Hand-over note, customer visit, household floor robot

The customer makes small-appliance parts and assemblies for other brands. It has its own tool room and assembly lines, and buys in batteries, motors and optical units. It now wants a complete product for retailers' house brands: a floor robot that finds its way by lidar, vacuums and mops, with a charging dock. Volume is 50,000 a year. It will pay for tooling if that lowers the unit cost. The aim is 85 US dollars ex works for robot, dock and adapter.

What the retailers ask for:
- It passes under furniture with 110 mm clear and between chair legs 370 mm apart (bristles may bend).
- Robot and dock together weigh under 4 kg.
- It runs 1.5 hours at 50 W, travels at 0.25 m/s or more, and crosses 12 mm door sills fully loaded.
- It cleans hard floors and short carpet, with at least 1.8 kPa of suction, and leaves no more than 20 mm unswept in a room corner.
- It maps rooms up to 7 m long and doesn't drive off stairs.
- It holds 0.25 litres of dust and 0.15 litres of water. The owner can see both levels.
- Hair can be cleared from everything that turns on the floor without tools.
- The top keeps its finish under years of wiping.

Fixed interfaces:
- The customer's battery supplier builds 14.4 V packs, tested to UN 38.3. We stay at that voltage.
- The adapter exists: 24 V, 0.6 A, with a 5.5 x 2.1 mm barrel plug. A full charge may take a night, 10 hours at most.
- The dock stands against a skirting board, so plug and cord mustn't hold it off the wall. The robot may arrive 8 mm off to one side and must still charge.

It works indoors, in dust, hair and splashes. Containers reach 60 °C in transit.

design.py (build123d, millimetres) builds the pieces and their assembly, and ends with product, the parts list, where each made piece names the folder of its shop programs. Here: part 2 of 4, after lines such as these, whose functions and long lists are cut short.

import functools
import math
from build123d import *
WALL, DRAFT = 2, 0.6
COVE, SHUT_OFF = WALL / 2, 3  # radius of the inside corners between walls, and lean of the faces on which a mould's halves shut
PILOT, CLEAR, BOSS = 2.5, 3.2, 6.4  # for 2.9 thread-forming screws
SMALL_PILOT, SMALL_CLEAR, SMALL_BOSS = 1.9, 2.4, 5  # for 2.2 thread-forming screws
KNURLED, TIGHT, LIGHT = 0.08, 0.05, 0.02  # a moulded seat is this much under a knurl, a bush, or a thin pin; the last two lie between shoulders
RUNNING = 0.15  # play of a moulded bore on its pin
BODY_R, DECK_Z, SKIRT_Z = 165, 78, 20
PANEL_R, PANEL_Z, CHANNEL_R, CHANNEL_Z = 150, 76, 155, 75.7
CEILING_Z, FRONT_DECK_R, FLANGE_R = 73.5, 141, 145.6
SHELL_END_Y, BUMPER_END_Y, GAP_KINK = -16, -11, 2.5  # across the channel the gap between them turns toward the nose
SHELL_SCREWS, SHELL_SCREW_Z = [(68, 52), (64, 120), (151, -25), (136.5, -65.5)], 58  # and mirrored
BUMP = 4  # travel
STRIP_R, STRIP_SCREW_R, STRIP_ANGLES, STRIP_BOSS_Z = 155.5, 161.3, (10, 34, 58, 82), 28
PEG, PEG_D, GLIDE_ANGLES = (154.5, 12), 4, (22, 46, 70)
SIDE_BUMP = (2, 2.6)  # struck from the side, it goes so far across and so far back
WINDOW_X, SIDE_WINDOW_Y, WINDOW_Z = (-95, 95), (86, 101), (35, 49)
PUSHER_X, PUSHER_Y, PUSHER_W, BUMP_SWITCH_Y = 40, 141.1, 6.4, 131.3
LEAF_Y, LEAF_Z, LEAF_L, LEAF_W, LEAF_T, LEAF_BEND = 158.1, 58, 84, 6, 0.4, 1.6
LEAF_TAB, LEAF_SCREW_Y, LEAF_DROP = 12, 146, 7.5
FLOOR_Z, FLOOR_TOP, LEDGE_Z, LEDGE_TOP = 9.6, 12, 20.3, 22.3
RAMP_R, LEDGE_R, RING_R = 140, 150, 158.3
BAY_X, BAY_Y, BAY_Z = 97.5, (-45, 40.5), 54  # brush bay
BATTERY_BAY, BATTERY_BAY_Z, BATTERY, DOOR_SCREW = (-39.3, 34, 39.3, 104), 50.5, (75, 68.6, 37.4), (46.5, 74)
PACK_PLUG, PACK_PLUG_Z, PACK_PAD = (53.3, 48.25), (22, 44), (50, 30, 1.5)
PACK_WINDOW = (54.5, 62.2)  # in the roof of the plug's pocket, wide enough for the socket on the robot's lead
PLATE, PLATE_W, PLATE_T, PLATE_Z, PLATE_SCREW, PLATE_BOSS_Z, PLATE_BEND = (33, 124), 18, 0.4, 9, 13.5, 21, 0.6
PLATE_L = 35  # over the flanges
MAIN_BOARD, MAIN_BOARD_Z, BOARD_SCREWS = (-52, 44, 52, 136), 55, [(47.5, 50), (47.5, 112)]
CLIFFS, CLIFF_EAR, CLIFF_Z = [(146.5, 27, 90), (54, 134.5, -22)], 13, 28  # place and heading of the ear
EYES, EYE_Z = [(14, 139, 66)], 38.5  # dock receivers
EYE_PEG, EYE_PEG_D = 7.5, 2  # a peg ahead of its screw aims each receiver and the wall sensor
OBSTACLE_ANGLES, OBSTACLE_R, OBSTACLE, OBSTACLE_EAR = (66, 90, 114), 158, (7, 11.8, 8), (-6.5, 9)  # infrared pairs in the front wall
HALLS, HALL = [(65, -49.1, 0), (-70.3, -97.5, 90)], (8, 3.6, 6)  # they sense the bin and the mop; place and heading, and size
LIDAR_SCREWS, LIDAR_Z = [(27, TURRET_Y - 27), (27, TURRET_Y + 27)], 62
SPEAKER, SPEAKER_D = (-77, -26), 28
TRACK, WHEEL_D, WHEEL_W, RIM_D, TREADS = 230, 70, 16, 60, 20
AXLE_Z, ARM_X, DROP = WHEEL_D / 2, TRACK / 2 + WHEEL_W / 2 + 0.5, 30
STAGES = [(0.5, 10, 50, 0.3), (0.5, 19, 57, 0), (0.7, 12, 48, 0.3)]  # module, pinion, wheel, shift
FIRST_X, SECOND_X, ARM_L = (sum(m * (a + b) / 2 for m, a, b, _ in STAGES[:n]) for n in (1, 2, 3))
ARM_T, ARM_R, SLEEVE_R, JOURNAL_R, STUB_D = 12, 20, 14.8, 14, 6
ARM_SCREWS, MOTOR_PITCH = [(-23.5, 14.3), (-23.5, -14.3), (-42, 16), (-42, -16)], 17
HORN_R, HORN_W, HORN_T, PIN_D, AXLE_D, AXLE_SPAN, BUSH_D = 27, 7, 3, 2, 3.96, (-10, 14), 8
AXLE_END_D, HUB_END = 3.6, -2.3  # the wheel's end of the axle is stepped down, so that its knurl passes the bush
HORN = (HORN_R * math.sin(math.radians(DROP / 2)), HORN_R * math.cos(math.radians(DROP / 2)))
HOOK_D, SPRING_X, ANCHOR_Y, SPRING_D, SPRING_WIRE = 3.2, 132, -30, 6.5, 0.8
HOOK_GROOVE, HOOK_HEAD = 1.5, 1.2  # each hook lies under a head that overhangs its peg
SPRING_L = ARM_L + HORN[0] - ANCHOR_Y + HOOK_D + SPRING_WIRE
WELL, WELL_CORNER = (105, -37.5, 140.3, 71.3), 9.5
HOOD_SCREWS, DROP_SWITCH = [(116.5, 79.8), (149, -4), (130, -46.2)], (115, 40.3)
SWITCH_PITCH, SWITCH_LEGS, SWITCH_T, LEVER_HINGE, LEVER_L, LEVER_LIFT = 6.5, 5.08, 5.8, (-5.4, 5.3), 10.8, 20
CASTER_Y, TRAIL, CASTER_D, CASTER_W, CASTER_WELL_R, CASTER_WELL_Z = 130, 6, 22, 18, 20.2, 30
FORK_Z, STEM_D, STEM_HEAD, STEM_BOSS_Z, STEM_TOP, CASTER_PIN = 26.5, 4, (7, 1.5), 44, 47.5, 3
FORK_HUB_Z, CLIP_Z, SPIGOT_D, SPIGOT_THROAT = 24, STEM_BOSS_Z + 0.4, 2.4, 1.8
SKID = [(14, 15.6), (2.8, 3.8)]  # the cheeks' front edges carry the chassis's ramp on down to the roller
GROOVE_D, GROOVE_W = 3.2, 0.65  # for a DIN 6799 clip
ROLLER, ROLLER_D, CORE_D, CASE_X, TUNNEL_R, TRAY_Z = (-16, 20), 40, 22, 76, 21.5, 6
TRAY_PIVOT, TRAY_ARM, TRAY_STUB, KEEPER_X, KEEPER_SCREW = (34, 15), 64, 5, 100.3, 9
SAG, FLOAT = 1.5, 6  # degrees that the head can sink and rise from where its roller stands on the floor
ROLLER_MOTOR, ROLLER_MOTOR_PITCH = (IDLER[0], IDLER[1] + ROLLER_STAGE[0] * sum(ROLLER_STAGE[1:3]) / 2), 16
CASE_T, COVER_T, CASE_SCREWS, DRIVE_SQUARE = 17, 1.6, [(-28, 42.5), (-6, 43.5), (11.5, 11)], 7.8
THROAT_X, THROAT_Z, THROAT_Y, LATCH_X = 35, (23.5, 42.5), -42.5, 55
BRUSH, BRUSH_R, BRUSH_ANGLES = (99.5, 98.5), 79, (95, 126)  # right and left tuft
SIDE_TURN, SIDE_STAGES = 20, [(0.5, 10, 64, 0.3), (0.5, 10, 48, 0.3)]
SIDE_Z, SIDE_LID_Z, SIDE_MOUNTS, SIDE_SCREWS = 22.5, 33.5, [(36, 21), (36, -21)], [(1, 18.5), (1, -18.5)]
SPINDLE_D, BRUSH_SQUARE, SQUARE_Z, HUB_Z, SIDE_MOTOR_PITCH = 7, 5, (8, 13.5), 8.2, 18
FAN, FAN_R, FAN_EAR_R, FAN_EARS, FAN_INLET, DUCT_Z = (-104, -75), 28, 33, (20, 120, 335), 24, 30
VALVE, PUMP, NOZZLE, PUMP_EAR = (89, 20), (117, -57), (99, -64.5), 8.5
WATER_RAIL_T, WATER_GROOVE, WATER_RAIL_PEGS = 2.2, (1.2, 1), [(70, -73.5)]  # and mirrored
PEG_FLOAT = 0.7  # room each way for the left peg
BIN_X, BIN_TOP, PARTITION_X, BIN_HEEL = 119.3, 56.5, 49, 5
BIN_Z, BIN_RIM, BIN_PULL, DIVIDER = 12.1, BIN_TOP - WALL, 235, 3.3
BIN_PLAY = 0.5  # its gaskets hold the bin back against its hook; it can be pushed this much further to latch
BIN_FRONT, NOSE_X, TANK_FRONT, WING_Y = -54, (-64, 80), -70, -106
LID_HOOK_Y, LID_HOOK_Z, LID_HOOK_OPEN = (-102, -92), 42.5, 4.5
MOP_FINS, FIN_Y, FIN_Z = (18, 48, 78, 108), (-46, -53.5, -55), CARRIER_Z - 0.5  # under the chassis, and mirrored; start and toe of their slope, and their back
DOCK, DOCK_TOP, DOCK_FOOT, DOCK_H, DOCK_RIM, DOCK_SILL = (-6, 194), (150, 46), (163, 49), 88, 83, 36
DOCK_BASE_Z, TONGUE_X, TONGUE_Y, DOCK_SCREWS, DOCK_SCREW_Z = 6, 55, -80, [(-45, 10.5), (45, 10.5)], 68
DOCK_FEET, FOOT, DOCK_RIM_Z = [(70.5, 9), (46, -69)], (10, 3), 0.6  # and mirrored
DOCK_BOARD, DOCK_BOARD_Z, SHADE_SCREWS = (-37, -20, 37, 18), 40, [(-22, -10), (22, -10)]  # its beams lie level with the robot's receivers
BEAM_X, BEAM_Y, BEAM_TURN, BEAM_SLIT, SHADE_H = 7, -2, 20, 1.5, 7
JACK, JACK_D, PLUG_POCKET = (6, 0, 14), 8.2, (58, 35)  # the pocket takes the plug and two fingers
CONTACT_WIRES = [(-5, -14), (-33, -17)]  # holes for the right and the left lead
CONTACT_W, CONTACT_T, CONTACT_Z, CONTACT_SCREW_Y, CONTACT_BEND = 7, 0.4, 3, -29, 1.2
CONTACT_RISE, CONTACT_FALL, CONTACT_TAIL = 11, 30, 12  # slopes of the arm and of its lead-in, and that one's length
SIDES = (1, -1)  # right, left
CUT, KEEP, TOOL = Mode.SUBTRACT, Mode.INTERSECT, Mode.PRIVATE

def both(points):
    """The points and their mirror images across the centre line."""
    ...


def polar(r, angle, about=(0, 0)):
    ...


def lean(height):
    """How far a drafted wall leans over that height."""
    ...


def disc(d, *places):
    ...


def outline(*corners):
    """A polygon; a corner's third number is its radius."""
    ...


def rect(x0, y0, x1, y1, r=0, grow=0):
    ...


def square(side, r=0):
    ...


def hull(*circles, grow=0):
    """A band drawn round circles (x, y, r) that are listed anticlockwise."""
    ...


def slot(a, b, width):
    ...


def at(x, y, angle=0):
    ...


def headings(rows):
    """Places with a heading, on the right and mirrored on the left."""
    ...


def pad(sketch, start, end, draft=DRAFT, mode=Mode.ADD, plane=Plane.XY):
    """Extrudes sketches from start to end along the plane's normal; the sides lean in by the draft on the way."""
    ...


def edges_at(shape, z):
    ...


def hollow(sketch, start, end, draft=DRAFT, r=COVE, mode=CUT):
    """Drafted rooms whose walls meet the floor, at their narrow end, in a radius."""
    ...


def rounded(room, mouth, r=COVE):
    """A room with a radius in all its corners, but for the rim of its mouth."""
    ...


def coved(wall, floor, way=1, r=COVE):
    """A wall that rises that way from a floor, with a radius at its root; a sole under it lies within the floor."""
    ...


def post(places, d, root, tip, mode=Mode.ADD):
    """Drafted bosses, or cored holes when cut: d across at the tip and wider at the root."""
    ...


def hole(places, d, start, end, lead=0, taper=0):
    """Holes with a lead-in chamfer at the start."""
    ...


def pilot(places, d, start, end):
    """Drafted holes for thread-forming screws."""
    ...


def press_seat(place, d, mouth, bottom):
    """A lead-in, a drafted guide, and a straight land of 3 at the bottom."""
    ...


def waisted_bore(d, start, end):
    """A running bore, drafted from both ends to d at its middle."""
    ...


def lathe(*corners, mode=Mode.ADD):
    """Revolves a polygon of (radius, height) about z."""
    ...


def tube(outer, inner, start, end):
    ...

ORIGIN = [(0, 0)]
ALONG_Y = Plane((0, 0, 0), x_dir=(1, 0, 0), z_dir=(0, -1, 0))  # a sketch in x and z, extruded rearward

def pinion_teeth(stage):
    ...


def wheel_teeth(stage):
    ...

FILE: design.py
def shade_rooms():
    """The middle beam shines through a slit; each side beam has an open room whose inner wall keeps it off the centre line."""
    front, back, high = DOCK_BOARD[1], BEAM_Y + 3.5, SHADE_H - 1.4
    middle = [(2.7, back), (2.7, BEAM_Y), (BEAM_X + 0.4, front + 1.4), (BEAM_SLIT / 2, front + 1.4), (BEAM_SLIT / 2, front - 1)]
    side = [(4, back), (4, BEAM_Y), (BEAM_X + 2.5, front - 1), (BEAM_X + 13, front - 1), (BEAM_X + 4, BEAM_Y - 3.4), (BEAM_X + 4, back)]
    rooms = [outline(*middle, *[(-x, y) for x, y in middle[::-1]]), *[outline(*[(s * x, y) for x, y in side]) for s in SIDES]]
    return pad(rooms, 0, high, mode=TOOL).solids()


def shade_front():
    """The face with the windows leans, for the mould shuts in its plane."""
    return pad(rect(-40, DOCK_BOARD[1], 40, 20), 0, SHADE_H, SHUT_OFF, TOOL)


def make_beam_shade():
    half = [(BEAM_X + 5.4, BEAM_Y + 4.9), (BEAM_X + 5.4, BEAM_Y - 3), (BEAM_X + 14, DOCK_BOARD[1])]
    with BuildPart() as shade:
        pad(outline(*half, *[(-x, y) for x, y in half[::-1]]), 0, SHADE_H)
        add(shade_front(), mode=KEEP)
        pad(slot(*SHADE_SCREWS, 7), 0, WALL, 0)
        add([rounded(room, 0, 0.6) for room in shade_rooms()], mode=CUT)
        hole(SHADE_SCREWS, CLEAR, WALL, 0)
    return shade.part


CONTACT_Y, CONTACT_KNEE, CONTACT_ROOT = PLATE[1] - DOCK[1] + 4, CONTACT_SCREW_Y - 5, CONTACT_SCREW_Y + 6
CONTACT_SCREWS = both([(PLATE[0], CONTACT_SCREW_Y)])


def dock_plan(inset=0):
    i, end = inset, DOCK_FOOT[0] / 2 - DOCK_FOOT[1] / 2
    fork = [(TONGUE_X - i, 0), (TONGUE_X - i, TONGUE_Y + i, 8 - i), (24 + i, TONGUE_Y + i, 4 - i), (24 + i, -42 + i, 12 + i)]
    return slot((-end, 0), (end, 0), DOCK_FOOT[1] + 1 - 2 * i) + outline(*fork, *[(-c[0], *c[1:]) for c in fork[::-1]])


def cord_notch():
    y, under = JACK[1], DOCK_BASE_Z - WALL
    return pad(outline((y - 2.1, 0), (y + 2.1, 0), (y + 1.9, under), (y - 1.9, under)), JACK[0] + PLUG_POCKET[0], 90, 0, TOOL, Plane.YZ)


def make_dock_base():
    """A low tray, open below, whose two tongues flank the robot's caster."""
    under, end = DOCK_BASE_Z - WALL, DOCK_FOOT[0] / 2 - DOCK_FOOT[1] / 2
    with BuildPart() as base:
        pad(dock_plan(), DOCK_RIM_Z, DOCK_BASE_Z, 1)
        hollow(dock_plan(WALL), DOCK_RIM_Z, under, 1)
        pad(disc(FOOT[0] + 0.6, *both(DOCK_FEET)), under, FOOT[1], 0)
        band = [slot((-end, 0), (end, 0), DOCK_FOOT[1] - 2 * WALL - w) for w in (0.8, 3.4)]
        pad((band[0] - band[1]) & rect(-70, -40, 70, 40), DOCK_BASE_Z, DOCK_BASE_Z + 2, 0)  # locates the body
        post(DOCK_SCREWS, 9.6, DOCK_BASE_Z, DOCK_SCREW_Z)
        post(SHADE_SCREWS, 7.2, DOCK_BASE_Z, DOCK_BOARD_Z)
        post(CONTACT_SCREWS, SMALL_BOSS, DOCK_BASE_Z, 11)
        pad([rect(x - 3.5, y - 3, x + 3.5, y + 3) for x, y in CONTACT_SCREWS], under, CONTACT_Z, 0)
        pilot(CONTACT_SCREWS, SMALL_PILOT, CONTACT_Z, 9.8)
        pad([rect(x - 4.2, CONTACT_Y - CONTACT_TAIL + 0.7, x + 4.2, CONTACT_KNEE, 1) for x, _ in CONTACT_SCREWS], under - COVE, DOCK_BASE_Z, 0, CUT)
        hole(CONTACT_WIRES, 6, under, DOCK_BASE_Z)
        # a pocket for the adapter's 5.5 x 2.1 barrel plug, and a notch for its cord
        (x, y, z), (length, width) = JACK, PLUG_POCKET
        pocket = lambda g: outline((x - g, y - width / 2 - g, 1 + g), (x + length + g, y - width / 2 - g, 10 + g),
                                   (x + length + g, y + width / 2 + g, 10 + g), (x - g, y + width / 2 + g, 1 + g))
        pad(pocket(WALL), DOCK_BASE_Z, z + 7 + WALL)
        hollow(pocket(0.15), under, z + 7, r=0.8)
        # the towers are cored from below
        post(DOCK_SCREWS, 6.2, under, DOCK_SCREW_Z - WALL, CUT)
        hole(DOCK_SCREWS, CLEAR, DOCK_SCREW_Z - WALL, DOCK_SCREW_Z)
        post(SHADE_SCREWS, 3.8, under, DOCK_BOARD_Z - 11.3, CUT)
        pilot(SHADE_SCREWS, PILOT, DOCK_BOARD_Z, DOCK_BOARD_Z - 9.8)
        pad(disc(JACK_D, (y, z)), x - WALL - 1, x + 1, 0, CUT, Plane.YZ)
        add(cord_notch(), mode=CUT)
    return base.part


def make_dock_contact():
    """A long arm, bent further than it sits, whose crest presses the charge plate with about 1 N."""
    t, r = CONTACT_T, CONTACT_BEND
    crest = (CONTACT_Y, CONTACT_Z + (CONTACT_KNEE - CONTACT_Y) * math.tan(math.radians(CONTACT_RISE)))
    tail = polar(CONTACT_TAIL, 180 + CONTACT_FALL, crest)
    under_crest = polar(t / math.cos(math.radians((CONTACT_RISE + CONTACT_FALL) / 2)), (CONTACT_FALL - CONTACT_RISE) / 2 - 90, crest)
    under_knee = (CONTACT_KNEE - t * math.tan(math.radians(CONTACT_RISE / 2)), CONTACT_Z - t)
    with BuildPart() as contact:
        pad(outline((CONTACT_ROOT, CONTACT_Z), (CONTACT_KNEE, CONTACT_Z, r), (*crest, r + t), tail, polar(t, CONTACT_FALL - 90, tail),
                    (*under_crest, r), (*under_knee, r + t), (CONTACT_ROOT, CONTACT_Z - t)), -CONTACT_W / 2, CONTACT_W / 2, 0, plane=Plane.YZ)
        hole([(0, CONTACT_SCREW_Y)], SMALL_CLEAR, CONTACT_Z - t, CONTACT_Z)
    return contact.part


# ======== Chassis
def well_plan(side, grow=0):
    x0, y0, x1, y1 = WELL[0] - grow, WELL[1] - grow, WELL[2] + grow, WELL[3] + grow
    cut = WELL_CORNER + 0.6 * grow
    return outline(*[(side * x, y, 2 + grow) for x, y in ((x0, y0), (x1, y0), (x1, y1 - cut), (x1 - cut, y1), (x0, y1))])


def pivot_seats(side, reach=2.2):
    """The two seats of an arm's pivot, split between the chassis and the wheel housing."""
    return [pad(disc(d, (ARM_L, AXLE_Z)), side * (x - reach), side * (x + reach), 0, TOOL, Plane.YZ)
            for d, x in ((2 * JOURNAL_R + 0.3, WELL[0] - 1), (STUB_D + 0.2, WELL[2] + 0.5))]


def bay_plan(grow=0):
    x, notch, g = BAY_X + grow, BATTERY_BAY[2] + WALL - grow, grow
    half = [(x, BAY_Y[0] - g, 2 + g), (x, BAY_Y[1] + g, 2 + g), (notch + g / 4, BAY_Y[1] + g, 2), (notch + g / 4, BATTERY_BAY[1] - WALL + 0.9 * g, 1)]
    return outline(*half, *[(-c[0], *c[1:]) for c in half[::-1]])


def door_plan():
    return rect(*BATTERY_BAY, 2, -0.25) + slot((-DOOR_SCREW[0], DOOR_SCREW[1]), DOOR_SCREW, 9) + rect(0, CORNER[1], POCKET_ENDS[0], CORNER[3], 1, -0.25)


def throat_plan(grow=0):
    return rect(-THROAT_X, THROAT_Z[0], THROAT_X, THROAT_Z[1], 3 + grow, grow)


def hall_plan(grow=0):
    return rect(-HALL[0] / 2, -HALL[1] / 2, HALL[0] / 2, HALL[1] / 2, 0.5 + grow, grow)


def side_place(side):
    return at(side * BRUSH[0], BRUSH[1], 90 + side * (90 + SIDE_TURN))


def placed(place, points):
    return [tuple((place * Pos(x, y)).position)[:2] for x, y in points]


FAN_SCREWS = [polar(FAN_EAR_R, a, FAN) for a in FAN_EARS]
DUCT_FACE = WING_Y + 3
PUMP_SCREWS, PUMP_Z = [(PUMP[0] - PUMP_EAR, PUMP[1]), (PUMP[0] + PUMP_EAR, PUMP[1])], 18
COUPLING_Y, COUPLING_D, COUPLING_SCREW = -62, 5.4, (VALVE[0], -53.5)
TRAY_REST, REST_LIFTED = (polar(TRAY_ARM, 180 - SAG - a, TRAY_PIVOT) for a in (0, FLOAT))
KEEPERS = [(s * KEEPER_X, y) for s in SIDES for y in (TRAY_PIVOT[0], TRAY_REST[0])]
KEEPER_SCREWS = [(x, y + KEEPER_SCREW) for x, y in KEEPERS]
PLATE_SCREWS = both([(PLATE[0], PLATE[1] + d) for d in (-PLATE_SCREW, PLATE_SCREW)])
SIDE_MOUNT_SCREWS = [p for s in SIDES for p in placed(side_place(s), SIDE_MOUNTS)]
CLIFF_SCREWS = [p for place in headings(CLIFFS) for p in placed(place, [(CLIFF_EAR, 0)])]
EYE_SCREWS, EYE_PEGS = both([e[:2] for e in EYES]), [p for place in headings(EYES) for p in placed(place, [(EYE_PEG, 0)])]
OBSTACLES = [at(0, 0, a) * Pos(OBSTACLE_R, 0) for a in OBSTACLE_ANGLES]
OBSTACLE_SCREWS = [p for place in OBSTACLES for p in placed(place, [OBSTACLE_EAR])]
BAY_TOP, CASTER_ROOF = BAY_Z + WALL, CASTER_WELL_Z + WALL
FLOOR_RIBS = [(40.5, 66.5, 104, 66.5), (68, 41.5, 68, 66.5), (47.5, 55.5, 47.5, 66.5), (39, 104, 64, 120), (86, 41.5, 86, 88), (21, 124, 21, 105)]
BIN_EDGE = BIN_X + 0.3
CORNER, CORNER_Z = (BATTERY_BAY[2] + WALL, BAY_Y[1] + WALL, 53, 54), 46  # hollow blocks under the board's rear screws; the right one holds the pack's plug
POCKET_ENDS = (PACK_WINDOW[1] + 0.2, -CORNER[2])
DOOR_SEAT_Z, DOOR_BOSS_Z, KEEPER_BOSS_Z = FLOOR_TOP + WALL, 23.5, 17


def peg_windows():
    """A V for each of the bumper's pegs: it centres the bumper, and turns a push from the side into a stroke on the switches."""
    r, (side, back) = PEG_D / 2 + 0.2, SIDE_BUMP
    return [at(x, y - 0.2) * hull((0, 0, r), (-side, -back, r), (-side, -BUMP, r), (side, -BUMP, r), (side, -back, r)) for x, y in both([PEG])]


def chassis_openings():
    """Wheel wells, the cut-out for the bin's wings, slots for the brush head's stubs, and ways for the cliff sensors and the side spindles."""
    stubs = [hull((*TRAY_PIVOT, TRAY_STUB / 2 + RUNNING), (TRAY_PIVOT[0], 5, TRAY_STUB / 2 + 0.7)),
             hull((REST_LIFTED[0], REST_LIFTED[1] - 0.8, TRAY_STUB / 2 + 0.8), (REST_LIFTED[0], 5, TRAY_STUB / 2 + 1.75))]
    within_keepers = pad(rect(-KEEPER_X, -60, KEEPER_X, 60, grow=2.6), FLOOR_Z, AXLE_Z, SHUT_OFF, TOOL)
    wings = outline((-BIN_EDGE, DUCT_FACE - 0.2), (95, DUCT_FACE - 0.2), (101, -98), (BIN_EDGE, -98), (BIN_EDGE, -170), (-BIN_EDGE, -170))
    tools = [pad([well_plan(s) for s in SIDES], FLOOR_Z, AXLE_Z, mode=TOOL),
             pad(wings, FLOOR_Z, LEDGE_TOP, -SHUT_OFF, TOOL),
             *[stub & within_keepers for s in SIDES for stub in pad(stubs, s * (BAY_X - 1), s * WELL[0], 0, TOOL, Plane.YZ).solids()],
             pad([place * rect(-7.85, -3.35, 7.85, 3.35) for place in headings(CLIFFS)], FLOOR_Z, LEDGE_TOP + 1, -SHUT_OFF, TOOL),
             pad(disc(SPINDLE_D + 4, *both([BRUSH])), FLOOR_Z, LEDGE_Z, -SHUT_OFF, TOOL)]
    return [solid for tool in tools for solid in tool.solids()]


def make_chassis():
    # tall bosses are towers, cored from below: places, foot, top
    towers = [(both(BOARD_SCREWS[1:]), FLOOR_Z, MAIN_BOARD_Z), (both(HOOD_SCREWS), FLOOR_Z, AXLE_Z), (FAN_SCREWS, FLOOR_Z, DUCT_Z),
              ([(0, LEAF_SCREW_Y)], CASTER_WELL_Z, LEAF_Z)]
    bosses = [(SIDE_MOUNT_SCREWS, FLOOR_TOP, SIDE_Z), (EYE_SCREWS, CASTER_ROOF, EYE_Z), (both(LIDAR_SCREWS), BAY_TOP, LIDAR_Z),
              (both(BOARD_SCREWS[:1]), CORNER_Z, MAIN_BOARD_Z)]
    small = [(PLATE_SCREWS, PLATE_BOSS_Z), (CLIFF_SCREWS, CLIFF_Z), (PUMP_SCREWS, PUMP_Z), ([COUPLING_SCREW], VALVE[1] - 1),
             (OBSTACLE_SCREWS, EYE_Z)]
    rear_r, behind = BODY_R - 2.5, lambda y, draft: pad(rect(-170, -170, 170, y), LEDGE_TOP, 0, draft, TOOL)
    with BuildPart() as chassis:
        # the bowl: a ramp to climb thresholds in front, a low heel behind
        lathe((0, FLOOR_Z), (RAMP_R, FLOOR_Z), (LEDGE_R, LEDGE_Z), (RING_R, LEDGE_Z), (RING_R, LEDGE_TOP), (0, LEDGE_TOP))
        add(lathe((0, FLOOR_Z), (rear_r - 5.5, FLOOR_Z), (rear_r - 0.1, 15.5), (rear_r, LEDGE_TOP), (0, LEDGE_TOP), mode=TOOL)
            & behind(SHELL_END_Y, DRAFT))
        lathe((0, FLOOR_TOP), (RAMP_R - 0.8, FLOOR_TOP), (LEDGE_R - 0.8, LEDGE_TOP), (0, LEDGE_TOP), mode=CUT)
        add(lathe((0, FLOOR_TOP), (rear_r - 6.3, FLOOR_TOP), (rear_r - 2, 16.3), (rear_r - 1.9, LEDGE_TOP), (0, LEDGE_TOP), mode=TOOL)
            & behind(SHELL_END_Y - WALL, DRAFT), mode=CUT)
        # the front wall carries the bumper's flange, and is notched for its bosses, its ribs and the obstacle sensors
        top = CEILING_Z - 0.2
        ring = lathe((RING_R - 4, LEDGE_Z), (RING_R, LEDGE_Z), (RING_R, LEDGE_TOP), (RING_R - 0.55, top), (RING_R - 1.85, top),
                     (RING_R - 2.4, LEDGE_TOP, COVE), (RING_R - 4, LEDGE_TOP), mode=TOOL)
        add(ring & pad(rect(-170, SHELL_END_Y, 170, 170), LEDGE_TOP, DECK_Z, mode=TOOL))
        # stops the bumper
        pad(disc(2 * (BODY_R - WALL - lean(LEDGE_TOP - SKIRT_Z)), (0, -BUMP)) & rect(-10, RING_R - 1, 10, BODY_R), LEDGE_TOP, WINDOW_Z[0] - 2)
        notches = [at(0, -BUMP / 2, a) * rect(154.3, -6, 166, 6) for b in STRIP_ANGLES for a in (b, 180 - b)]
        pad(notches, LEDGE_Z, DECK_Z, -DRAFT, CUT)
        pad([at(s * PUSHER_X, 0) * rect(-PUSHER_W / 2, 145, PUSHER_W / 2, 160, grow=0.6) for s in SIDES], MAIN_BOARD_Z, DECK_Z, -DRAFT, CUT)
        pad([place * rect(-8, -OBSTACLE[1] / 2, 3, OBSTACLE[1] / 2, grow=0.1) for place in OBSTACLES], EYE_Z, DECK_Z, -DRAFT, CUT)
        # at the bumper's pegs the wall stops, and the ledge is wider
        pad([rect(s * PANEL_R, PEG[1] - 9, s * BODY_R, PEG[1] + 10) for s in SIDES], LEDGE_TOP, DECK_Z, -DRAFT, CUT)
        pad([rect(s * (PANEL_R + 1), PEG[1] - 10, s * (PEG[0] + 5.9), PEG[1] + 4.5, 2) for s in SIDES], LEDGE_Z, LEDGE_TOP, 0)
        # wheel wells, brush bay, battery bay, caster well and the walls of the bin's bay
        corners = [rect(s * (CORNER[0] - 1), CORNER[1] - 1, x + s * WALL, CORNER[3] + WALL, 1) for s, x in zip(SIDES, POCKET_ENDS)]
        caster = disc(2 * (CASTER_WELL_R + WALL + lean(CASTER_ROOF - FLOOR_Z)), (0, CASTER_Y))
        for plans, z in (([well_plan(s, WALL) for s in SIDES], AXLE_Z), (bay_plan(WALL), BAY_TOP), (rect(*BATTERY_BAY, 4, WALL), BATTERY_BAY_Z + WALL),
                         (corners, CORNER_Z), (caster, CASTER_ROOF)):
            add([coved(block, FLOOR_TOP) for block in pad(plans, FLOOR_Z, z, mode=TOOL).solids()])
        post([(0, CASTER_Y)], STEM_D + 4, CASTER_ROOF, STEM_BOSS_Z)
        left, right, stop, edge = NOSE_X[0] - 0.3, NOSE_X[1] + 0.3, TANK_FRONT - lean(BIN_RIM - BIN_Z) + BIN_PLAY, BIN_EDGE
        guides = [rect(left - 2.2, LID_HOOK_Y[1] + 4, left, BAY_Y[0] - 1),
                  outline((right, BAY_Y[0] - 1), (right, stop, 3), (edge, stop, 2), (edge, -96.5), (edge + 2.2, -96.5), (edge + 2.2, stop + 2.2, 4),
                          (right + 2.2, stop + 2.2, 1.5), (right + 2.2, BAY_Y[0] - 1))]
        add([coved(guide, FLOOR_TOP) for guide in pad(guides, FLOOR_TOP, 42, mode=TOOL).solids()])
        pad([slot((s * (BATTERY_BAY[2] + 1), DOOR_SCREW[1]), (s * DOOR_SCREW[0], DOOR_SCREW[1]), 13) for s in SIDES], FLOOR_TOP, DOOR_SEAT_Z + WALL)
        pad(disc(SPEAKER_D + 3.4, SPEAKER) - disc(SPEAKER_D + 0.4, SPEAKER), BAY_TOP, BAY_TOP + 2.5, 0)
        ribs = [slot((s * a, b), (s * c, d), 1.5) for s in SIDES for a, b, c, d in FLOOR_RIBS]
        add([coved(rib, FLOOR_TOP, r=0.6) for rib in pad(ribs, FLOOR_TOP, SIDE_Z - 1, mode=TOOL).solids()])
        # fins that lead thresholds under the mop
        start, toe, back = FIN_Y
        slope = outline((start, FLOOR_Z), (toe, FIN_Z), (back - 1, FIN_Z), (back - 1, FLOOR_Z + 1), (start, FLOOR_Z + 1))
        add([pad(slope, x - 1, x + 1, 0, TOOL, Plane.YZ) & pad(rect(x - 0.75, back, x + 0.75, start + 1), FLOOR_TOP, 0, mode=TOOL)
             for side in SIDES for x in [side * fin for fin in MOP_FINS]])
        # pockets for the Hall switches, and a cradle that aims the water coupling
        pad([at(*place) * hall_plan(1.3) for place in HALLS], FLOOR_TOP, FLOOR_TOP + 3, 0)
        pad([at(*place) * hall_plan(0.1) for place in HALLS], FLOOR_TOP, FLOOR_TOP + 3, 0, CUT)
        pad(rect(VALVE[0] - 4.6, COUPLING_Y - 3.9, VALVE[0] + 4.6, COUPLING_Y - 2.1), FLOOR_TOP, VALVE[1] + WALL)
        pad(hull((*VALVE, COUPLING_D / 2 + 0.05), (VALVE[0], VALVE[1] + 5, COUPLING_D / 2 + 0.3)), -COUPLING_Y + 1, -COUPLING_Y + 5, 0, CUT, ALONG_Y)
        # bosses
        post(EYE_PEGS, 3.4, FLOOR_Z, EYE_Z)
        pad(disc(EYE_PEG_D, *EYE_PEGS), EYE_Z, EYE_Z + WALL, 0)
        post(both(SHELL_SCREWS), 9.8, FLOOR_Z, SHELL_SCREW_Z)
        for places, foot, z in towers:
            post(places, 7.2, foot, z)
        for places, foot, z in bosses:
            post(places, BOSS, foot, z)
        for places, z in small:
            post(places, SMALL_BOSS, FLOOR_Z, z)
        post(both([DOOR_SCREW]), BOSS, DOOR_SEAT_Z, DOOR_BOSS_Z)
        post(KEEPER_SCREWS, SMALL_BOSS + 0.6, FLOOR_Z, KEEPER_BOSS_Z)
        post([NOZZLE], 3.2, FLOOR_TOP, FLOOR_TOP + 6)
        add(lathe((RAMP_R, FLOOR_Z), (LEDGE_R, LEDGE_Z), (170, LEDGE_Z), (170, 9), (RAMP_R, 9), mode=TOOL) - behind(SHELL_END_Y, DRAFT), mode=CUT)
        # pockets from below
        hollow(bay_plan(), FLOOR_Z, BAY_Z)
        hollow(rect(*BATTERY_BAY, 2), FLOOR_Z, BATTERY_BAY_Z)
        pad([rect(s * CORNER[0], CORNER[1], x, CORNER[3], 1) for s, x in zip(SIDES, POCKET_ENDS)], FLOOR_Z, CORNER_Z - WALL, mode=CUT)
        pad(rect(BATTERY_BAY[2] - 2, CORNER[1], CORNER[0] + 2, CORNER[3]), FLOOR_Z, PACK_PLUG_Z[0] - 3, mode=CUT)  # for the pack's lead
        pad(slot((-DOOR_SCREW[0], DOOR_SCREW[1]), DOOR_SCREW, 9.5), FLOOR_Z, DOOR_SEAT_Z, mode=CUT)
        hollow(disc(2 * CASTER_WELL_R, (0, CASTER_Y)), CASTER_WELL_Z, FLOOR_Z, -DRAFT)
        # over the throat the bay's wall slopes along the tray's swing, so that no air gets by as the head floats
        y, z = BAY_Y[0], THROAT_Z[1] + 1
        add(pad(outline((y - 0.5, z), (y + 0.8, z), (y + 5.8, BAY_Z), (y + 5.8, BAY_Z + 1), (y - 0.5, BAY_Z + 1)), -45, 45, 0, TOOL, Plane.YZ)
            & pad(rect(-THROAT_X - 4, y - 5, THROAT_X + 4, y + 10), BAY_Z + 1, z - 1, mode=TOOL))
        add(pad(outline((y - 3, z + 1), (y - 1.3, z + 1), (y + 4.2, BAY_TOP), (y - 3, BAY_TOP)), -45, 45, 0, TOOL, Plane.YZ)
            & pad(rect(-THROAT_X - WALL, y - 5, THROAT_X + WALL, y + 10), BAY_TOP, z, mode=TOOL), mode=CUT)
        # steady the pack and its socket
        pad([at(PACK_PLUG[0] - 3.7, PACK_PLUG[1]) * rect(-0.9, s * 4, 0.9, s * 6.5) for s in SIDES], PACK_PLUG_Z[1], PACK_PLUG_Z[0] + 8)
        pad([rect(s * (BATTERY[0] / 2 + 0.1), y - 0.7, s * (BATTERY_BAY[2] + 0.5), y + 0.7) for s in SIDES for y in (48, 90)], BATTERY_BAY_Z,
            FLOOR_TOP + 8)
        # windows
        add(chassis_openings(), mode=CUT)
        add(pivot_seats(1) + pivot_seats(-1), mode=CUT)
        pad(throat_plan(), -BAY_Y[0] - 1, -BAY_Y[0] + 3, 0, CUT, ALONG_Y)
        # a keyhole: the socket goes down through the window, and its wires then lie in the slot
        keyhole = rect(PACK_WINDOW[0], CORNER[1] + 0.4, PACK_WINDOW[1] - 0.2, CORNER[3] - 0.4) + at(*PACK_PLUG) * rect(-1.1, -4.3, 3, 4.3, 0.5)
        pad(keyhole, PACK_PLUG_Z[1], CORNER_Z, 0, CUT)
        # for the roller's motor
        pad(outline((33, -5, 3), (72, -5, 3), (72, -35, 3), (95, -35, 1), (95, 37, 1), (45, 37, 1), (45, 30, 1), (33, 30, 1)), BAY_Z, BAY_TOP, 0, CUT)
        pad(hull((*VALVE, 6), (VALVE[0], 50, 6.4)), -stop - 3, -stop + 1, 0, CUT, ALONG_Y)  # for the tank's valve
        pad([at(x, y) * square(PLATE_W + 0.6) for x, y in both([PLATE])], FLOOR_Z, FLOOR_TOP + 2, 0, CUT)
        pad(peg_windows(), LEDGE_Z, LEDGE_TOP, 0, CUT)
        hole([polar(r, 360 * k / n, SPEAKER) for r, n in ((0, 1), (4.8, 6), (9.6, 12)) for k in range(n)], 3.4, BAY_TOP, BAY_Z)
        post([NOZZLE], 1.3, FLOOR_Z, FLOOR_TOP + 6, CUT)
        # the water rail's right peg sets it; its left peg lies in a slot, which takes up the two mouldings' shrinkage
        hole(WATER_RAIL_PEGS, 2.2, FLOOR_Z, FLOOR_Z + 1.3, 0.3)
        peg_slot = lambda width: [slot((-x - PEG_FLOAT, y), (-x + PEG_FLOAT, y), width) for x, y in WATER_RAIL_PEGS]
        pad(peg_slot(2.2), FLOOR_Z, FLOOR_Z + 1.3, 0, CUT)
        pad(peg_slot(2.8), FLOOR_Z, FLOOR_Z + 0.3, 45, CUT)
        hole([(0, CASTER_Y)], STEM_D + 0.2, CASTER_WELL_Z, STEM_BOSS_Z, 0.4)
        # cores and pilot holes
        post(both(SHELL_SCREWS), 6.2, FLOOR_Z, SHELL_SCREW_Z - WALL, CUT)
        hole(both(SHELL_SCREWS), CLEAR, SHELL_SCREW_Z - WALL, SHELL_SCREW_Z)
        for places, foot, z in towers:
            post(places, 3.8, foot, z - 11.3, CUT)
            pilot(places, PILOT, z, z - 9.8)
        for places, foot, z in bosses:
            pilot(places, PILOT, z, max(z - 9, foot - 0.8))
        for places, z in small:
            pilot(places, SMALL_PILOT, z, z - 6.7)
        pilot(both([DOOR_SCREW]), PILOT, DOOR_SEAT_Z, DOOR_BOSS_Z - 1.2)
        pilot(KEEPER_SCREWS, SMALL_PILOT, FLOOR_Z, KEEPER_BOSS_Z - 1.2)
    return chassis.part


def make_battery_door():
    """Its screws lie flush in cups; a stepped rib on its ear keeps the pack's plug up, and away from the window."""
    with BuildPart() as door:
        pad(door_plan(), FLOOR_Z, FLOOR_TOP, 0)
        pad(disc(8.6, *both([DOOR_SCREW])), FLOOR_TOP, DOOR_SEAT_Z, 0)
        hole(both([DOOR_SCREW]), 6, FLOOR_Z, FLOOR_TOP)
        hole(both([DOOR_SCREW]), CLEAR, FLOOR_TOP, DOOR_SEAT_Z)
        pad(at(*PACK_PLUG) * rect(1.3, -0.9, 5, 0.9), FLOOR_TOP, PACK_PLUG_Z[0] - 0.3)
        pad(at(*PACK_PLUG) * rect(2.7, -0.9, 8, 0.9), FLOOR_TOP, PACK_PLUG_Z[0] + 8)
    return door.part


def make_battery_pad():
    length, width, thick = PACK_PAD
    with BuildPart() as foam:
        pad(rect(-length / 2, -width / 2, length / 2, width / 2, 3), 0, thick, 0)
    return foam.part


def make_charge_plate():
    """A hat section whose crown stands just proud of the floor."""
    t, r, half, top = PLATE_T, PLATE_BEND, PLATE_W / 2, PLATE_BOSS_Z + PLATE_T
    under = [(half, PLATE_Z, r + t), (half, PLATE_BOSS_Z, r), (PLATE_L / 2, PLATE_BOSS_Z), (PLATE_L / 2, top), (half - t, top, r + t),
             (half - t, PLATE_Z + t, r)]
    with BuildPart() as plate:
        pad(outline(*under, *[(-c[0], *c[1:]) for c in under[::-1]]), -half, half, 0, plane=Plane.YZ)
        hole([(0, -PLATE_SCREW), (0, PLATE_SCREW)], SMALL_CLEAR, PLATE_BOSS_Z, top)
    return plate.part

def make_tray_keeper():
    """A skid at its front leads thresholds under the screw's head."""
    under, head = FLOOR_Z - WALL, KEEPER_SCREW + 2.4
    with BuildPart() as keeper:
        side = outline((-4.5, FLOOR_Z), (-4.5, under + 1), (-2.5, under), (head, under), (head + 0.1, under - 1.8), (head + 1.2, under - 1.8),
                       (head + 6.5, FLOOR_Z - 0.9), (head + 6.5, FLOOR_Z))
        add(pad(side, -3, 3, 0, TOOL, Plane.YZ) & pad(rect(-3, -5, 3, head + 7), FLOOR_Z, 0, mode=TOOL))
        pad(rect(-2.6, -2.3, 2.2, 2.3) & rect(-2.2, -3, 3, 3), FLOOR_Z, TRAY_PIVOT[1] - TRAY_STUB / 2, 0)
        hole([(0, KEEPER_SCREW)], SMALL_CLEAR, FLOOR_Z - WALL, FLOOR_Z)
    return keeper.part


# ======== Wheel modules
HOOD_Z = AXLE_Z + ARM_R  # the underside of the low roof, the arm's upper stop
HOOD_TOP = HOOD_Z + WALL
WALL_EYE = (*HOOD_SCREWS[0], STRIP_ANGLES[1])
HOOK_Z = AXLE_Z + HORN[1]  # where the spring lies
SWITCH_SCREWS = [(DROP_SWITCH[0] + s * SWITCH_PITCH / 2, DROP_SWITCH[1]) for s in SIDES]


def wheel_housing():
    """A low roof over the arm, which carries its spring and switch, and a fender over the wheel."""
    step, inner, fender = -lean(AXLE_Z - FLOOR_Z), WELL[0] + 0.5, WHEEL_D / 2 + 1.3
    horn_stop = ARM_L - (HOOD_TOP - AXLE_Z) * math.tan(math.radians(DROP / 2)) - HORN_W / 2 / math.cos(math.radians(DROP / 2))

    def arch(r, x0, x1, foot, edge):
        piece = (pad(disc(2 * r, (0, AXLE_Z)), x0 - 1, x1 + 1, 0, TOOL, Plane.YZ) & pad(rect(x0, -60, x1, 60), foot, 80, mode=TOOL)).solid()
        return piece.fillet(edge, piece.edges() - edges_at(piece, foot))

    with BuildPart() as hood:
        pad(well_plan(1, WALL + step), AXLE_Z, HOOD_TOP)
        add(arch(fender + 1.8, inner - 1.8, ARM_X + 2.3, HOOD_Z - 0.5, COVE + 1.8))
        pad([slot(p, q, 7.2) for p, q in zip(HOOD_SCREWS, [(HOOD_SCREWS[0][0], WELL[3]), (WELL[2], HOOD_SCREWS[1][1]),
                                                           (HOOD_SCREWS[2][0], WELL[1])])], AXLE_Z, AXLE_Z + WALL, 0)
        aim = polar(EYE_PEG, WALL_EYE[2], WALL_EYE)
        pad(slot(WALL_EYE[:2], aim, 5), AXLE_Z, AXLE_Z + WALL, 0)
        pad(disc(EYE_PEG_D, aim), AXLE_Z + WALL, AXLE_Z + 2 * WALL, 0)
        hollow(well_plan(1, step), AXLE_Z, HOOD_Z)
        add(arch(fender, inner + 0.1, ARM_X + 0.5, HOOD_Z - COVE, COVE), mode=CUT)
        add(pivot_seats(1), mode=CUT)
        hole(HOOD_SCREWS, CLEAR, AXLE_Z + WALL, AXLE_Z)
        peg = ARM_L + HORN[0]
        pad(rect(ARM_X - 0.5, horn_stop, ARM_X + 3.5, peg + 4.5) + rect(ARM_X - 8.5, peg - 2.8, ARM_X + 12, peg + 3.2), HOOD_Z, HOOD_TOP, 0, CUT)
        post([(SPRING_X, ANCHOR_Y)], HOOK_D - 0.1, HOOD_TOP, HOOK_Z + HOOK_GROOVE / 2)
        pad(slot((SPRING_X, ANCHOR_Y), (SPRING_X, ANCHOR_Y - HOOK_HEAD), HOOK_D - 0.1), HOOK_Z + HOOK_GROOVE / 2, HOOK_Z + HOOK_GROOVE / 2 + WALL, 0)
        stay = outline((ANCHOR_Y, HOOD_TOP), (ANCHOR_Y, HOOK_Z - HOOK_GROOVE / 2), (ANCHOR_Y - 3, HOOK_Z - HOOK_GROOVE / 2), (WELL[1] - 1, HOOD_TOP + 1),
                       (WELL[1] - 0.9, HOOD_TOP))
        add(pad(stay, SPRING_X - 2, SPRING_X + 2, 0, TOOL, Plane.YZ)
            & pad(rect(SPRING_X - 0.9, WELL[1] - 0.9, SPRING_X + 0.9, 0), HOOD_TOP, HOOK_Z, mode=TOOL))
        post(SWITCH_SCREWS, 4.2, HOOD_Z, HOOD_TOP - 9)
        pilot(SWITCH_SCREWS, 1.6, HOOD_TOP, HOOD_TOP - 7.8)
    return hood.part


def make_right_wheel_housing():
    return wheel_housing()


def make_left_wheel_housing():
    return mirror(wheel_housing(), Plane.YZ)


def arm_plan(grow=0):
    return hull((0, 8.5, 4.8), (-FIRST_X, 0, 16.5), (-ARM_L, 0, ARM_R), (-FIRST_X, 0, 16.5), (0, -8.5, 4.8), grow=grow)


GEAR_PINS, AXLE = [(-FIRST_X, 0), (-SECOND_X, 0)], [(-ARM_L, 0)]
MOTOR_SCREWS = [(0, s * MOTOR_PITCH / 2) for s in SIDES]
HOOK_SEAT = [SPRING_X - ARM_X - s * HOOK_GROOVE / 2 for s in SIDES]


def gear_arm():
    """A gear case that swings about its motor: the sleeve round the motor is its journal."""
    with BuildPart() as arm:
        pad(arm_plan(), 0, ARM_T)
        pad(disc(2 * SLEEVE_R), 0, WALL)
        hollow(arm_plan(-1.7), WALL, ARM_T, -DRAFT, 0.8)
        hole(MOTOR_SCREWS, 5.4, WALL + 1, WALL)  # flat seats for the screws' heads
        post(ARM_SCREWS, SMALL_BOSS - 0.2, WALL, ARM_T)
        pad(slot((0, 0), HORN, HORN_W) - arm_plan(-1), 0, HORN_T, 0)
        # the spring's hook lies between a collar and a head
        post([HORN], HOOK_D + 1.3, HORN_T, HOOK_SEAT[0])
        pad(disc(HOOK_D - 0.1, HORN), *HOOK_SEAT, 0)
        pad(slot(HORN, (HORN[0] + HOOK_HEAD, HORN[1]), HOOK_D - 0.1), HOOK_SEAT[1], HOOK_SEAT[1] + WALL, 0)
        post([HORN], HOOK_D - 0.1, 0, -8)  # presses the switch
        lathe((11, 0.5), (11, 0), (12.3, 0, 0.8), (12.55, -21), (JOURNAL_R, -21), (JOURNAL_R, -18), (SLEEVE_R - 0.2, -18), (SLEEVE_R, 0), (SLEEVE_R, 0.5))
        pad(disc(BUSH_D + 3.4, *AXLE), 0, -2, 0)
        post(GEAR_PINS, PIN_D + 2.6, 0, -3.2)
        hole(AXLE, BUSH_D - TIGHT, WALL, -2, 0.3)
        hole(GEAR_PINS, PIN_D - LIGHT, WALL, -2, 0.2)
        pilot(ARM_SCREWS, SMALL_PILOT, ARM_T, WALL)
        hole(ORIGIN, 6.3, 0, WALL)
        hole(MOTOR_SCREWS, 2.8, 0, WALL)
    return arm.part


def make_right_gear_arm():
    return gear_arm()


def make_left_gear_arm():
    return mirror(gear_arm(), Plane.XZ)


def make_arm_cover():
    face = ARM_T + WALL
    with BuildPart() as cover:
        pad(arm_plan(-0.1), ARM_T, face, 0)
        post(AXLE, BUSH_D + 3.2, ARM_T, ARM_T - 2)
        post(ORIGIN, STUB_D + 2, face, face + 2.3)
        pad(disc(STUB_D, *ORIGIN), face + 2.3, face + 5.2, 0)
        post(ORIGIN, 2.6, ARM_T, face + 3.5, CUT)
        post(AXLE, BUSH_D + 3.2, face, face + 1.3)  # a shoulder over the bush
        press_seat(AXLE[0], BUSH_D - TIGHT, ARM_T - 2, face)
        post(AXLE, 5, face, face + 1.3, CUT)
        post(GEAR_PINS, PIN_D + 2.6, face, face + 1.3)
        hole(GEAR_PINS, PIN_D + 0.1, ARM_T, face + 0.1, 0.3)
        gate_grooves(GEAR_PINS, ARM_T)
        hole(ARM_SCREWS, SMALL_CLEAR, ARM_T, face)
    return cover.part


GATE_HUB, GATE_R, GATE_GROOVE = 7.8, 3.2, (4.4, 8.8, 0.5)  # a gear's fed hub, its gate's radius, and the groove that faces it


def gate_grooves(pins, face):
    """Round each pin a land takes the gear's thrust; the stub of the gear's gate runs free in a groove outside it."""
    land, outer, deep = GATE_GROOVE
    pad([disc(outer, pin) - disc(land, pin) for pin in pins], face, face + deep, 0, CUT)


def dish(stage, hub_d, start, end):
    """Cores a gear's face between its hub and its rim."""
    pad(disc(stage[0] * (stage[2] - 9)) - disc(hub_d), start, end, 0, CUT)


PINION_W, PINION_EDGE, PINION_PLAY = 4.5, 0.2, 0.03  # a flat carries the torque, and retaining compound fills the play
MOTOR_SHAFT, ROLLER_MOTOR_SHAFT, SHAFT_FLAT = 2, 2.3, 0.25


def tip_d(stage):
    return stage[0] * (stage[1] + 2 + 2 * stage[3])


def brass_pinion(stage, shaft):
    r, bore = tip_d(stage) / 2, (shaft + PINION_PLAY) / 2
    with BuildPart() as pinion:
        pad(pinion_teeth(stage), 0, PINION_W, 0)
        lathe((r - PINION_EDGE, 0), (r + 1, 0), (r + 1, 1 + PINION_EDGE), mode=CUT)
        pad(disc(2 * bore) & rect(-r, -r, bore - SHAFT_FLAT, r), 0, PINION_W, 0, CUT)
        lathe((0, 0), (bore + PINION_EDGE, 0), (0, bore + PINION_EDGE), mode=CUT)
    return pinion.part


def make_motor_pinion():
    return brass_pinion(STAGES[0], MOTOR_SHAFT)


def make_first_gear():
    with BuildPart() as gear:
        pad(wheel_teeth(STAGES[0]), 3.6, 6.8, 0)
        pad(pinion_teeth(STAGES[1]), 6.8, 11.5, 0)
        dish(STAGES[0], 6, 3.6, 5)
        tube(4.6, 1, 2.15, 3.6)
        tube(GATE_HUB, 1, 11.5, ARM_T - 0.15)
        hole(ORIGIN, PIN_D + RUNNING, 2.15, ARM_T)
    return gear.part


def make_second_gear():
    with BuildPart() as gear:
        pad(pinion_teeth(STAGES[2]), 2.5, 7.6, 0)
        pad(wheel_teeth(STAGES[1]), 7.6, 11.3, 0)
        dish(STAGES[1], GATE_HUB, 11.3, 9.5)
        tube(4.6, 1, 2.15, 2.5)
        tube(GATE_HUB, 1, 11.3, ARM_T - 0.15)
        hole(ORIGIN, PIN_D + RUNNING, 2.15, ARM_T)
    return gear.part


def make_output_gear():
    with BuildPart() as gear:
        pad(wheel_teeth(STAGES[2]), 2.6, 7.1, 0)
        dish(STAGES[2], 8.4, 7.1, 4.8)
        tube(8.4, 2, 7.1, ARM_T - 2.15)
        hole(ORIGIN, AXLE_D - KNURLED, 2.6, ARM_T, 0.3)
    return gear.part


AXLE_PROFILE = [(0, AXLE_SPAN[0]), (AXLE_END_D / 2 - 0.3, AXLE_SPAN[0]), (AXLE_END_D / 2, AXLE_SPAN[0] + 0.5), (AXLE_END_D / 2, HUB_END),
                (AXLE_D / 2, HUB_END + 0.3), (AXLE_D / 2, AXLE_SPAN[1] - 0.5), (AXLE_D / 2 - 0.3, AXLE_SPAN[1]), (0, AXLE_SPAN[1])]


def make_wheel_axle():
    """Knurled under the wheel and under the output gear; neither knurl touches a bush on the way in."""
    with BuildPart() as axle:
        lathe(*AXLE_PROFILE)
    return axle.part


WHEEL_SPAN = (-0.5 - WHEEL_W, -0.5)


def make_wheel_hub():
    (a, b), r = WHEEL_SPAN, RIM_D / 2
    with BuildPart() as hub:
        lathe((0, a), (r, a), (r - 0.2, b), (r - 2, b), (r - 2.2, a + WALL, 1), (0, a + WALL))
        post(ORIGIN, 8.4, a + WALL, HUB_END)
        pad([at(0, 0, 60 * k) * rect(3.5, -0.7, r - 1.5, 0.7) for k in range(6)], a + WALL, -5)
        hole(ORIGIN, AXLE_END_D - KNURLED, HUB_END, AXLE_SPAN[0], 0.4)
        post(ORIGIN, 2.6, AXLE_SPAN[0], a + WALL, CUT)
    return hub.part


def make_tyre():
    """Two rows of staggered lugs."""
    (a, b), r = WHEEL_SPAN, WHEEL_D / 2
    with BuildPart() as tyre:
        lathe((RIM_D / 2, a), (r - 0.8, a), (r, a + 0.8), (r, b - 0.8), (r - 0.8, b), (RIM_D / 2 - 0.2, b))
        for start, row in ((a, 0), (b, 0.5)):
            pad([at(0, 0, 360 * (k + row) / TREADS + 4.5) * outline((r - 2, -1.2), (r + 1, -2.2), (r + 1, 2.2), (r - 2, 1.2)) for k in range(TREADS)],
                start, (a + b) / 2, 0, CUT)
    return tyre.part


def make_wheel_spring():
    """The coil, and two crossed hooks: one for the housing's post and one for the arm's peg."""
    r = (SPRING_D - SPRING_WIRE) / 2
    with BuildPart() as spring:
        tube(SPRING_D, SPRING_D - 2 * SPRING_WIRE, 1.5 * r, SPRING_L - 1.5 * r)
        add([Solid.make_torus(r, SPRING_WIRE / 2 - 0.01, Plane((0, 0, z), z_dir=way)) for z, way in ((r, (0, 1, 0)), (SPRING_L - r, (1, 0, 0)))])
        pad(square(2 * SPRING_D), 0, SPRING_L, 0, KEEP)
    return spring.part


# ======== Caster
CASTER_AXIS = (-TRAIL, CASTER_D / 2)
CHEEK = (CASTER_W / 2 + 0.3, CASTER_W / 2 + 3)


def caster_keyhole():
    """A seat for the pin's spigot, with a narrow throat below and a slit above that lets the cheek spring open."""
    (y, z), half = CASTER_AXIS, SPIGOT_THROAT / 2
    mouth = [(half, z), (half, z - 1.2), (half + 0.8, SKID[1][1] - 1)]
    return disc(SPIGOT_D + 0.05, CASTER_AXIS) + outline(*[(y + u, v) for u, v in mouth], *[(y - u, v) for u, v in mouth[::-1]]) \
        + slot(CASTER_AXIS, (y, z + 12), 1)


def make_caster_fork():
    """The roller and its pin pull out of it by hand, to be cleared of hair."""
    r, (y, _), (nose, toe) = CASTER_WELL_R - 1.5, CASTER_AXIS, SKID
    with BuildPart() as fork:
        pad(disc(2 * r), FORK_Z, FORK_Z + WALL, 0)
        pad(disc(8.4), FORK_Z + WALL, CASTER_WELL_Z, 0)
        pad(disc(8.4), FORK_Z, FORK_HUB_Z, 0)
        side = pad(outline((nose[0] + 0.2, FORK_Z), nose, toe, (y - 3.4, toe[1], 1), (y - 4.6, FORK_Z)), -20, 20, 0, TOOL, Plane.YZ)
        for cheek in pad([rect(s * (CHEEK[0] - 0.1), -16, s * CHEEK[1], 16) for s in SIDES], FORK_Z, 2, mode=TOOL).solids():
            add(coved((side & cheek).solid(), FORK_Z, -1) & pad(disc(2 * r), FORK_Z + WALL, 0, 0, TOOL))
        pad(caster_keyhole(), -14, 14, 0, CUT, Plane.YZ)
        hole(ORIGIN, STEM_D - KNURLED, FORK_HUB_Z, CASTER_WELL_Z, 0.3)
    return fork.part


def make_caster_stem():
    """Knurled where the fork holds it."""
    r, head = STEM_D / 2, FORK_HUB_Z - STEM_HEAD[1]
    with BuildPart() as stem:
        lathe((0, head), (STEM_HEAD[0] / 2, head, 0.4), (STEM_HEAD[0] / 2, FORK_HUB_Z), (r, FORK_HUB_Z), (r, STEM_TOP - 0.5), (r - 0.3, STEM_TOP),
              (0, STEM_TOP))
        lathe((GROOVE_D / 2, CLIP_Z), (r, CLIP_Z), (r, CLIP_Z + GROOVE_W), (GROOVE_D / 2, CLIP_Z + GROOVE_W), mode=CUT)
    return stem.part


CASTER_PIN_END = [(CASTER_PIN / 2, CHEEK[0] - 0.1), (SPIGOT_D / 2, CHEEK[0] - 0.1), (SPIGOT_D / 2, CHEEK[1] - 0.3), (SPIGOT_D / 2 - 0.2, CHEEK[1]),
                  (0, CHEEK[1])]
CASTER_PIN_PROFILE = [(r, -z) for r, z in CASTER_PIN_END[::-1]] + CASTER_PIN_END


def make_caster_pin():
    """Its shoulders lie between the fork's cheeks."""
    with BuildPart() as pin:
        lathe(*CASTER_PIN_PROFILE)
    return pin.part


def make_caster_roller():
    half, r = CASTER_W / 2, CASTER_D / 2
    with BuildPart() as roller:
        with BuildSketch(Plane.XZ):
            with BuildLine():
                ThreePointArc((r - 2.5, -half), (r, 0), (r - 2.5, half))
                Polyline((r - 2.5, half), (0, half), (0, -half), (r - 2.5, -half))
            make_face()
        revolve(axis=Axis.Z)
        for s in SIDES:
            lathe((3.3, s * half), (7, s * half), (6.85, s), (3.45, s), mode=CUT)
        waisted_bore(CASTER_PIN + 0.2, -half, half)
    return roller.part


# ======== Brush head
TUNNEL_END, CAP_X, CAP_W, ARM_FACE = -CASE_X, (-87, -79), 13.6, 96.8
TUNNEL_OUT = TUNNEL_R + WALL
LEDGES, LEDGE_TOP_Z = [(s * LATCH_X, ROLLER[0] + w * (TUNNEL_OUT + 0.2), w) for s in SIDES for w in SIDES], 17.2


def at_ledges(section, half_width, draft=DRAFT):
    """A section of (distance from the tunnel, height) at each of the guard's four latches."""
    low, high = min(p[1] for p in section), max(p[1] for p in section)
    return [pad(outline(*[(v + u * w, *rest) for u, *rest in section]), x - 10, x + 10, 0, TOOL, Plane.YZ)
            & pad(rect(x - half_width, v - 5, x + half_width, v + 5), low, high, draft, TOOL) for x, v, w in LEDGES]


def tunnel_plan(r):
    y, z = ROLLER
    with BuildSketch() as sketch:
        with BuildLine():
            ThreePointArc((y + r, z), (y, z + r), (y - r, z))
            Polyline((y - r, z), (y - r - 0.2, TRAY_Z), (y + r + 0.2, TRAY_Z), (y + r, z))
        make_face()
    return sketch.sketch


def tray_throat():
    return pad(rect(-THROAT_X - 0.4, -50, THROAT_X + 0.4, ROLLER[0] - 5), TRAY_Z, THROAT_Z[1], mode=TOOL)


def make_brush_tray():
    """A tunnel over the roller, with a throat behind it and a seat for the bearing cap at the left."""
    y, z = ROLLER
    with BuildPart() as tray:
        add(pad(tunnel_plan(TUNNEL_OUT), -90, CASE_X, 0, TOOL, Plane.YZ) & pad(rect(TUNNEL_END - 2.4, -60, 90, 30), TRAY_Z, 50, mode=TOOL))
        pad(rect(-THROAT_X - 2.3, THROAT_Y - 0.2, THROAT_X + 2.3, y - 4), TRAY_Z, THROAT_Z[1] + WALL)
        pad(rect(CAP_X[0] - 2.3, y - CAP_W / 2 - 2.3, TUNNEL_END - 1, y + CAP_W / 2 + 2.3), TRAY_Z, z + CAP_W / 2 + WALL)
        pad(outline((-ARM_FACE + 0.1, TRAY_REST[0] - 4), (TUNNEL_END - 1, TRAY_REST[0] - 4), (TUNNEL_END - 1, 5), (-ARM_FACE + 5, TRAY_PIVOT[0] + 4),
                    (-ARM_FACE + 0.1, TRAY_PIVOT[0] + 4)), TRAY_Z, TRAY_Z + WALL, 0)
        cheek = pad(rect(-ARM_FACE + 0.1, TRAY_REST[0] - 4, -ARM_FACE + 2.6, TRAY_PIVOT[0] + 4), TRAY_Z + WALL, 20.5, mode=TOOL)
        add(coved(cheek, TRAY_Z + WALL) & pad(rect(-ARM_FACE + 0.1, TRAY_REST[0] - 4, -ARM_FACE + 5, TRAY_PIVOT[0] + 4), TRAY_Z, 21, 0, TOOL))
        pad(disc(TRAY_STUB, TRAY_PIVOT, TRAY_REST), -ARM_FACE + 1, -KEEPER_X, 0, plane=Plane.YZ)
        add(at_ledges([(-1, TRAY_Z), (1.15, TRAY_Z), (1, LEDGE_TOP_Z), (-0.2, LEDGE_TOP_Z + 1), (-1, LEDGE_TOP_Z + 1)], 6))  # for the guard's latches
        for v, w in CASE_SCREWS:
            lug = disc(5.6, (v, w)) + (outline((v - 2.8, w), (v - 3, w - 8), (v + 3, w - 8), (v + 2.8, w)) if w > z
                                       else outline((v + 2.8, w), (v, w + 2.8), (v - 5, w + 2.8), (v - 5, TRAY_Z), (v + 2.9, TRAY_Z)))
            add(pad(lug, 60, CASE_X, 0, TOOL, Plane.YZ) & pad(rect(CASE_X - 9.5, -60, 90, 30), TRAY_Z, 50, mode=TOOL))
        add(pad(tunnel_plan(TUNNEL_R), -90, CASE_X, 0, TOOL, Plane.YZ) & pad(rect(TUNNEL_END - 0.4, -60, 90, 30), TRAY_Z, 50, mode=TOOL), mode=CUT)
        add(tray_throat(), mode=CUT)
        pad(rect(CAP_X[0] - 0.3, y - CAP_W / 2 - 0.25, CAP_X[1] + 0.85, y + CAP_W / 2 + 0.25), TRAY_Z, z + CAP_W / 2, mode=CUT)
        pad(hull((y, z, 4), (y, 0, 4.4)), CAP_X[1] - 1, TUNNEL_END + 1, 0, CUT, Plane.YZ)
        pad(disc(PILOT, *CASE_SCREWS), CASE_X, CASE_X - 8, mode=CUT, plane=Plane.YZ)
    return tray.part


GUARD_Z, GUARD_FRONT = TRAY_Z - 2.5, ROLLER[0] + TUNNEL_OUT + 4
RAMP_BACK = [(ROLLER[0] - 23.8, THROAT_Z[0] - 0.4), (ROLLER[0] - 23.3, 12.2), (ROLLER[0] - 19, GUARD_Z)]
RAMP_FOOT = ROLLER[0] - 13.2
GUARD_HOOK = (4.4, SHUT_OFF)  # half width at the foot, and taper, of each hook and of the window under it


def across_throat(*section):
    return pad(outline(*section), -40, 40, 0, TOOL, Plane.YZ) & pad(rect(-THROAT_X - 0.3, -60, THROAT_X + 0.3, 0), GUARD_Z, 30, SHUT_OFF, TOOL)


def guard_nose(*section):
    """Across the front of the guard."""
    return pad(outline(*section), -80, 80, 0, TOOL, Plane.YZ) & pad(rect(TUNNEL_END + 2, 0, CASE_X - 12, 40), GUARD_Z, 30, SHUT_OFF, TOOL)


NOSE_TIP = polar(14, 30, (GUARD_FRONT, GUARD_Z))


def barb_windows():
    return at_ledges([(-1, GUARD_Z), (1.4, GUARD_Z), (1.2, LEDGE_TOP_Z - 0.1), (0.4, LEDGE_TOP_Z + 0.55), (-0.2, LEDGE_TOP_Z + 0.55)], *GUARD_HOOK)


def make_brush_guard():
    """A frame under the roller: its nose rides over thresholds, and its rear bar is the ramp up to the throat."""
    y, z = ROLLER
    low, top = GUARD_Z, LEDGE_TOP_Z
    with BuildPart() as guard:
        pad(rect(CAP_X[0], 2 * y - GUARD_FRONT, CASE_X + 4, GUARD_FRONT, 2), low, TRAY_Z, 0)
        pad(rect(TUNNEL_END + 0.5, y - 15.2, CASE_X - 0.3, y + 15.2, 1), low, TRAY_Z, 0, CUT)
        add(across_throat((-50, low), (y, low), (y, TRAY_Z), (-50, TRAY_Z)), mode=CUT)
        add(across_throat((RAMP_FOOT, low), (y - 21.4, 13), (y - 22, RAMP_BACK[0][1]), *RAMP_BACK))
        add(guard_nose((GUARD_FRONT - 0.5, low), (GUARD_FRONT, low), NOSE_TIP, (NOSE_TIP[0], NOSE_TIP[1] + 2.2), (GUARD_FRONT, TRAY_Z),
                       (GUARD_FRONT - 0.5, TRAY_Z)))
        pad(rect(CAP_X[0] + 3, y - 5, CAP_X[0] + 5.4, y + 5), TRAY_Z, z - CAP_W / 2)  # holds the bearing cap up
        # four long hooks; their barbs slope, so that a pull takes the guard off
        add(at_ledges([(1, low), (3.6, low), (3.6, TRAY_Z), (2.7, TRAY_Z, 0.8), (2.45, top), (2.3, top + 3.3), (1.4, top + 3.3), (0.4, top + 1),
                       (0.4, top + 0.3)], *GUARD_HOOK))
        add(barb_windows(), mode=CUT)
    return guard.part


LIP_SPAN = (TUNNEL_END + 0.5, CASE_X - 0.5)
LIP_SECTION = [(RAMP_FOOT, GUARD_Z), (RAMP_BACK[-1][0], GUARD_Z), (RAMP_BACK[-1][0], GUARD_Z - 1.2), (RAMP_FOOT - 1.2, GUARD_Z - 1.2),
               (RAMP_FOOT - 0.6, 0), (RAMP_FOOT, 0)]


def make_scraper_lip():
    """A rubber squeegee under the guard's rear bar: it reaches the floor, and turns what the roller throws up the ramp."""
    with BuildPart() as lip:
        pad(outline(*LIP_SECTION), *LIP_SPAN, 0, plane=Plane.YZ)
    return lip.part


def case_plan(grow=0):
    return hull((-34.7, 11, 5), (*CASE_SCREWS[2], 4.4), (*TRAY_PIVOT, 5), (*ROLLER_MOTOR, 14.5), (*CASE_SCREWS[0], 4.5), (-34.7, 31, 5), grow=grow)


ROLLER_MOTOR_SCREWS = [(ROLLER_MOTOR[0] + s * ROLLER_MOTOR_PITCH / 2, ROLLER_MOTOR[1]) for s in SIDES]
IDLER_PIN, IDLER_SPAN, PULLEY_STUB, BEARING, BELT_Z = 3, (1.2, 19.2), 9, (10, 19, 5), 12.3  # bearing 6800
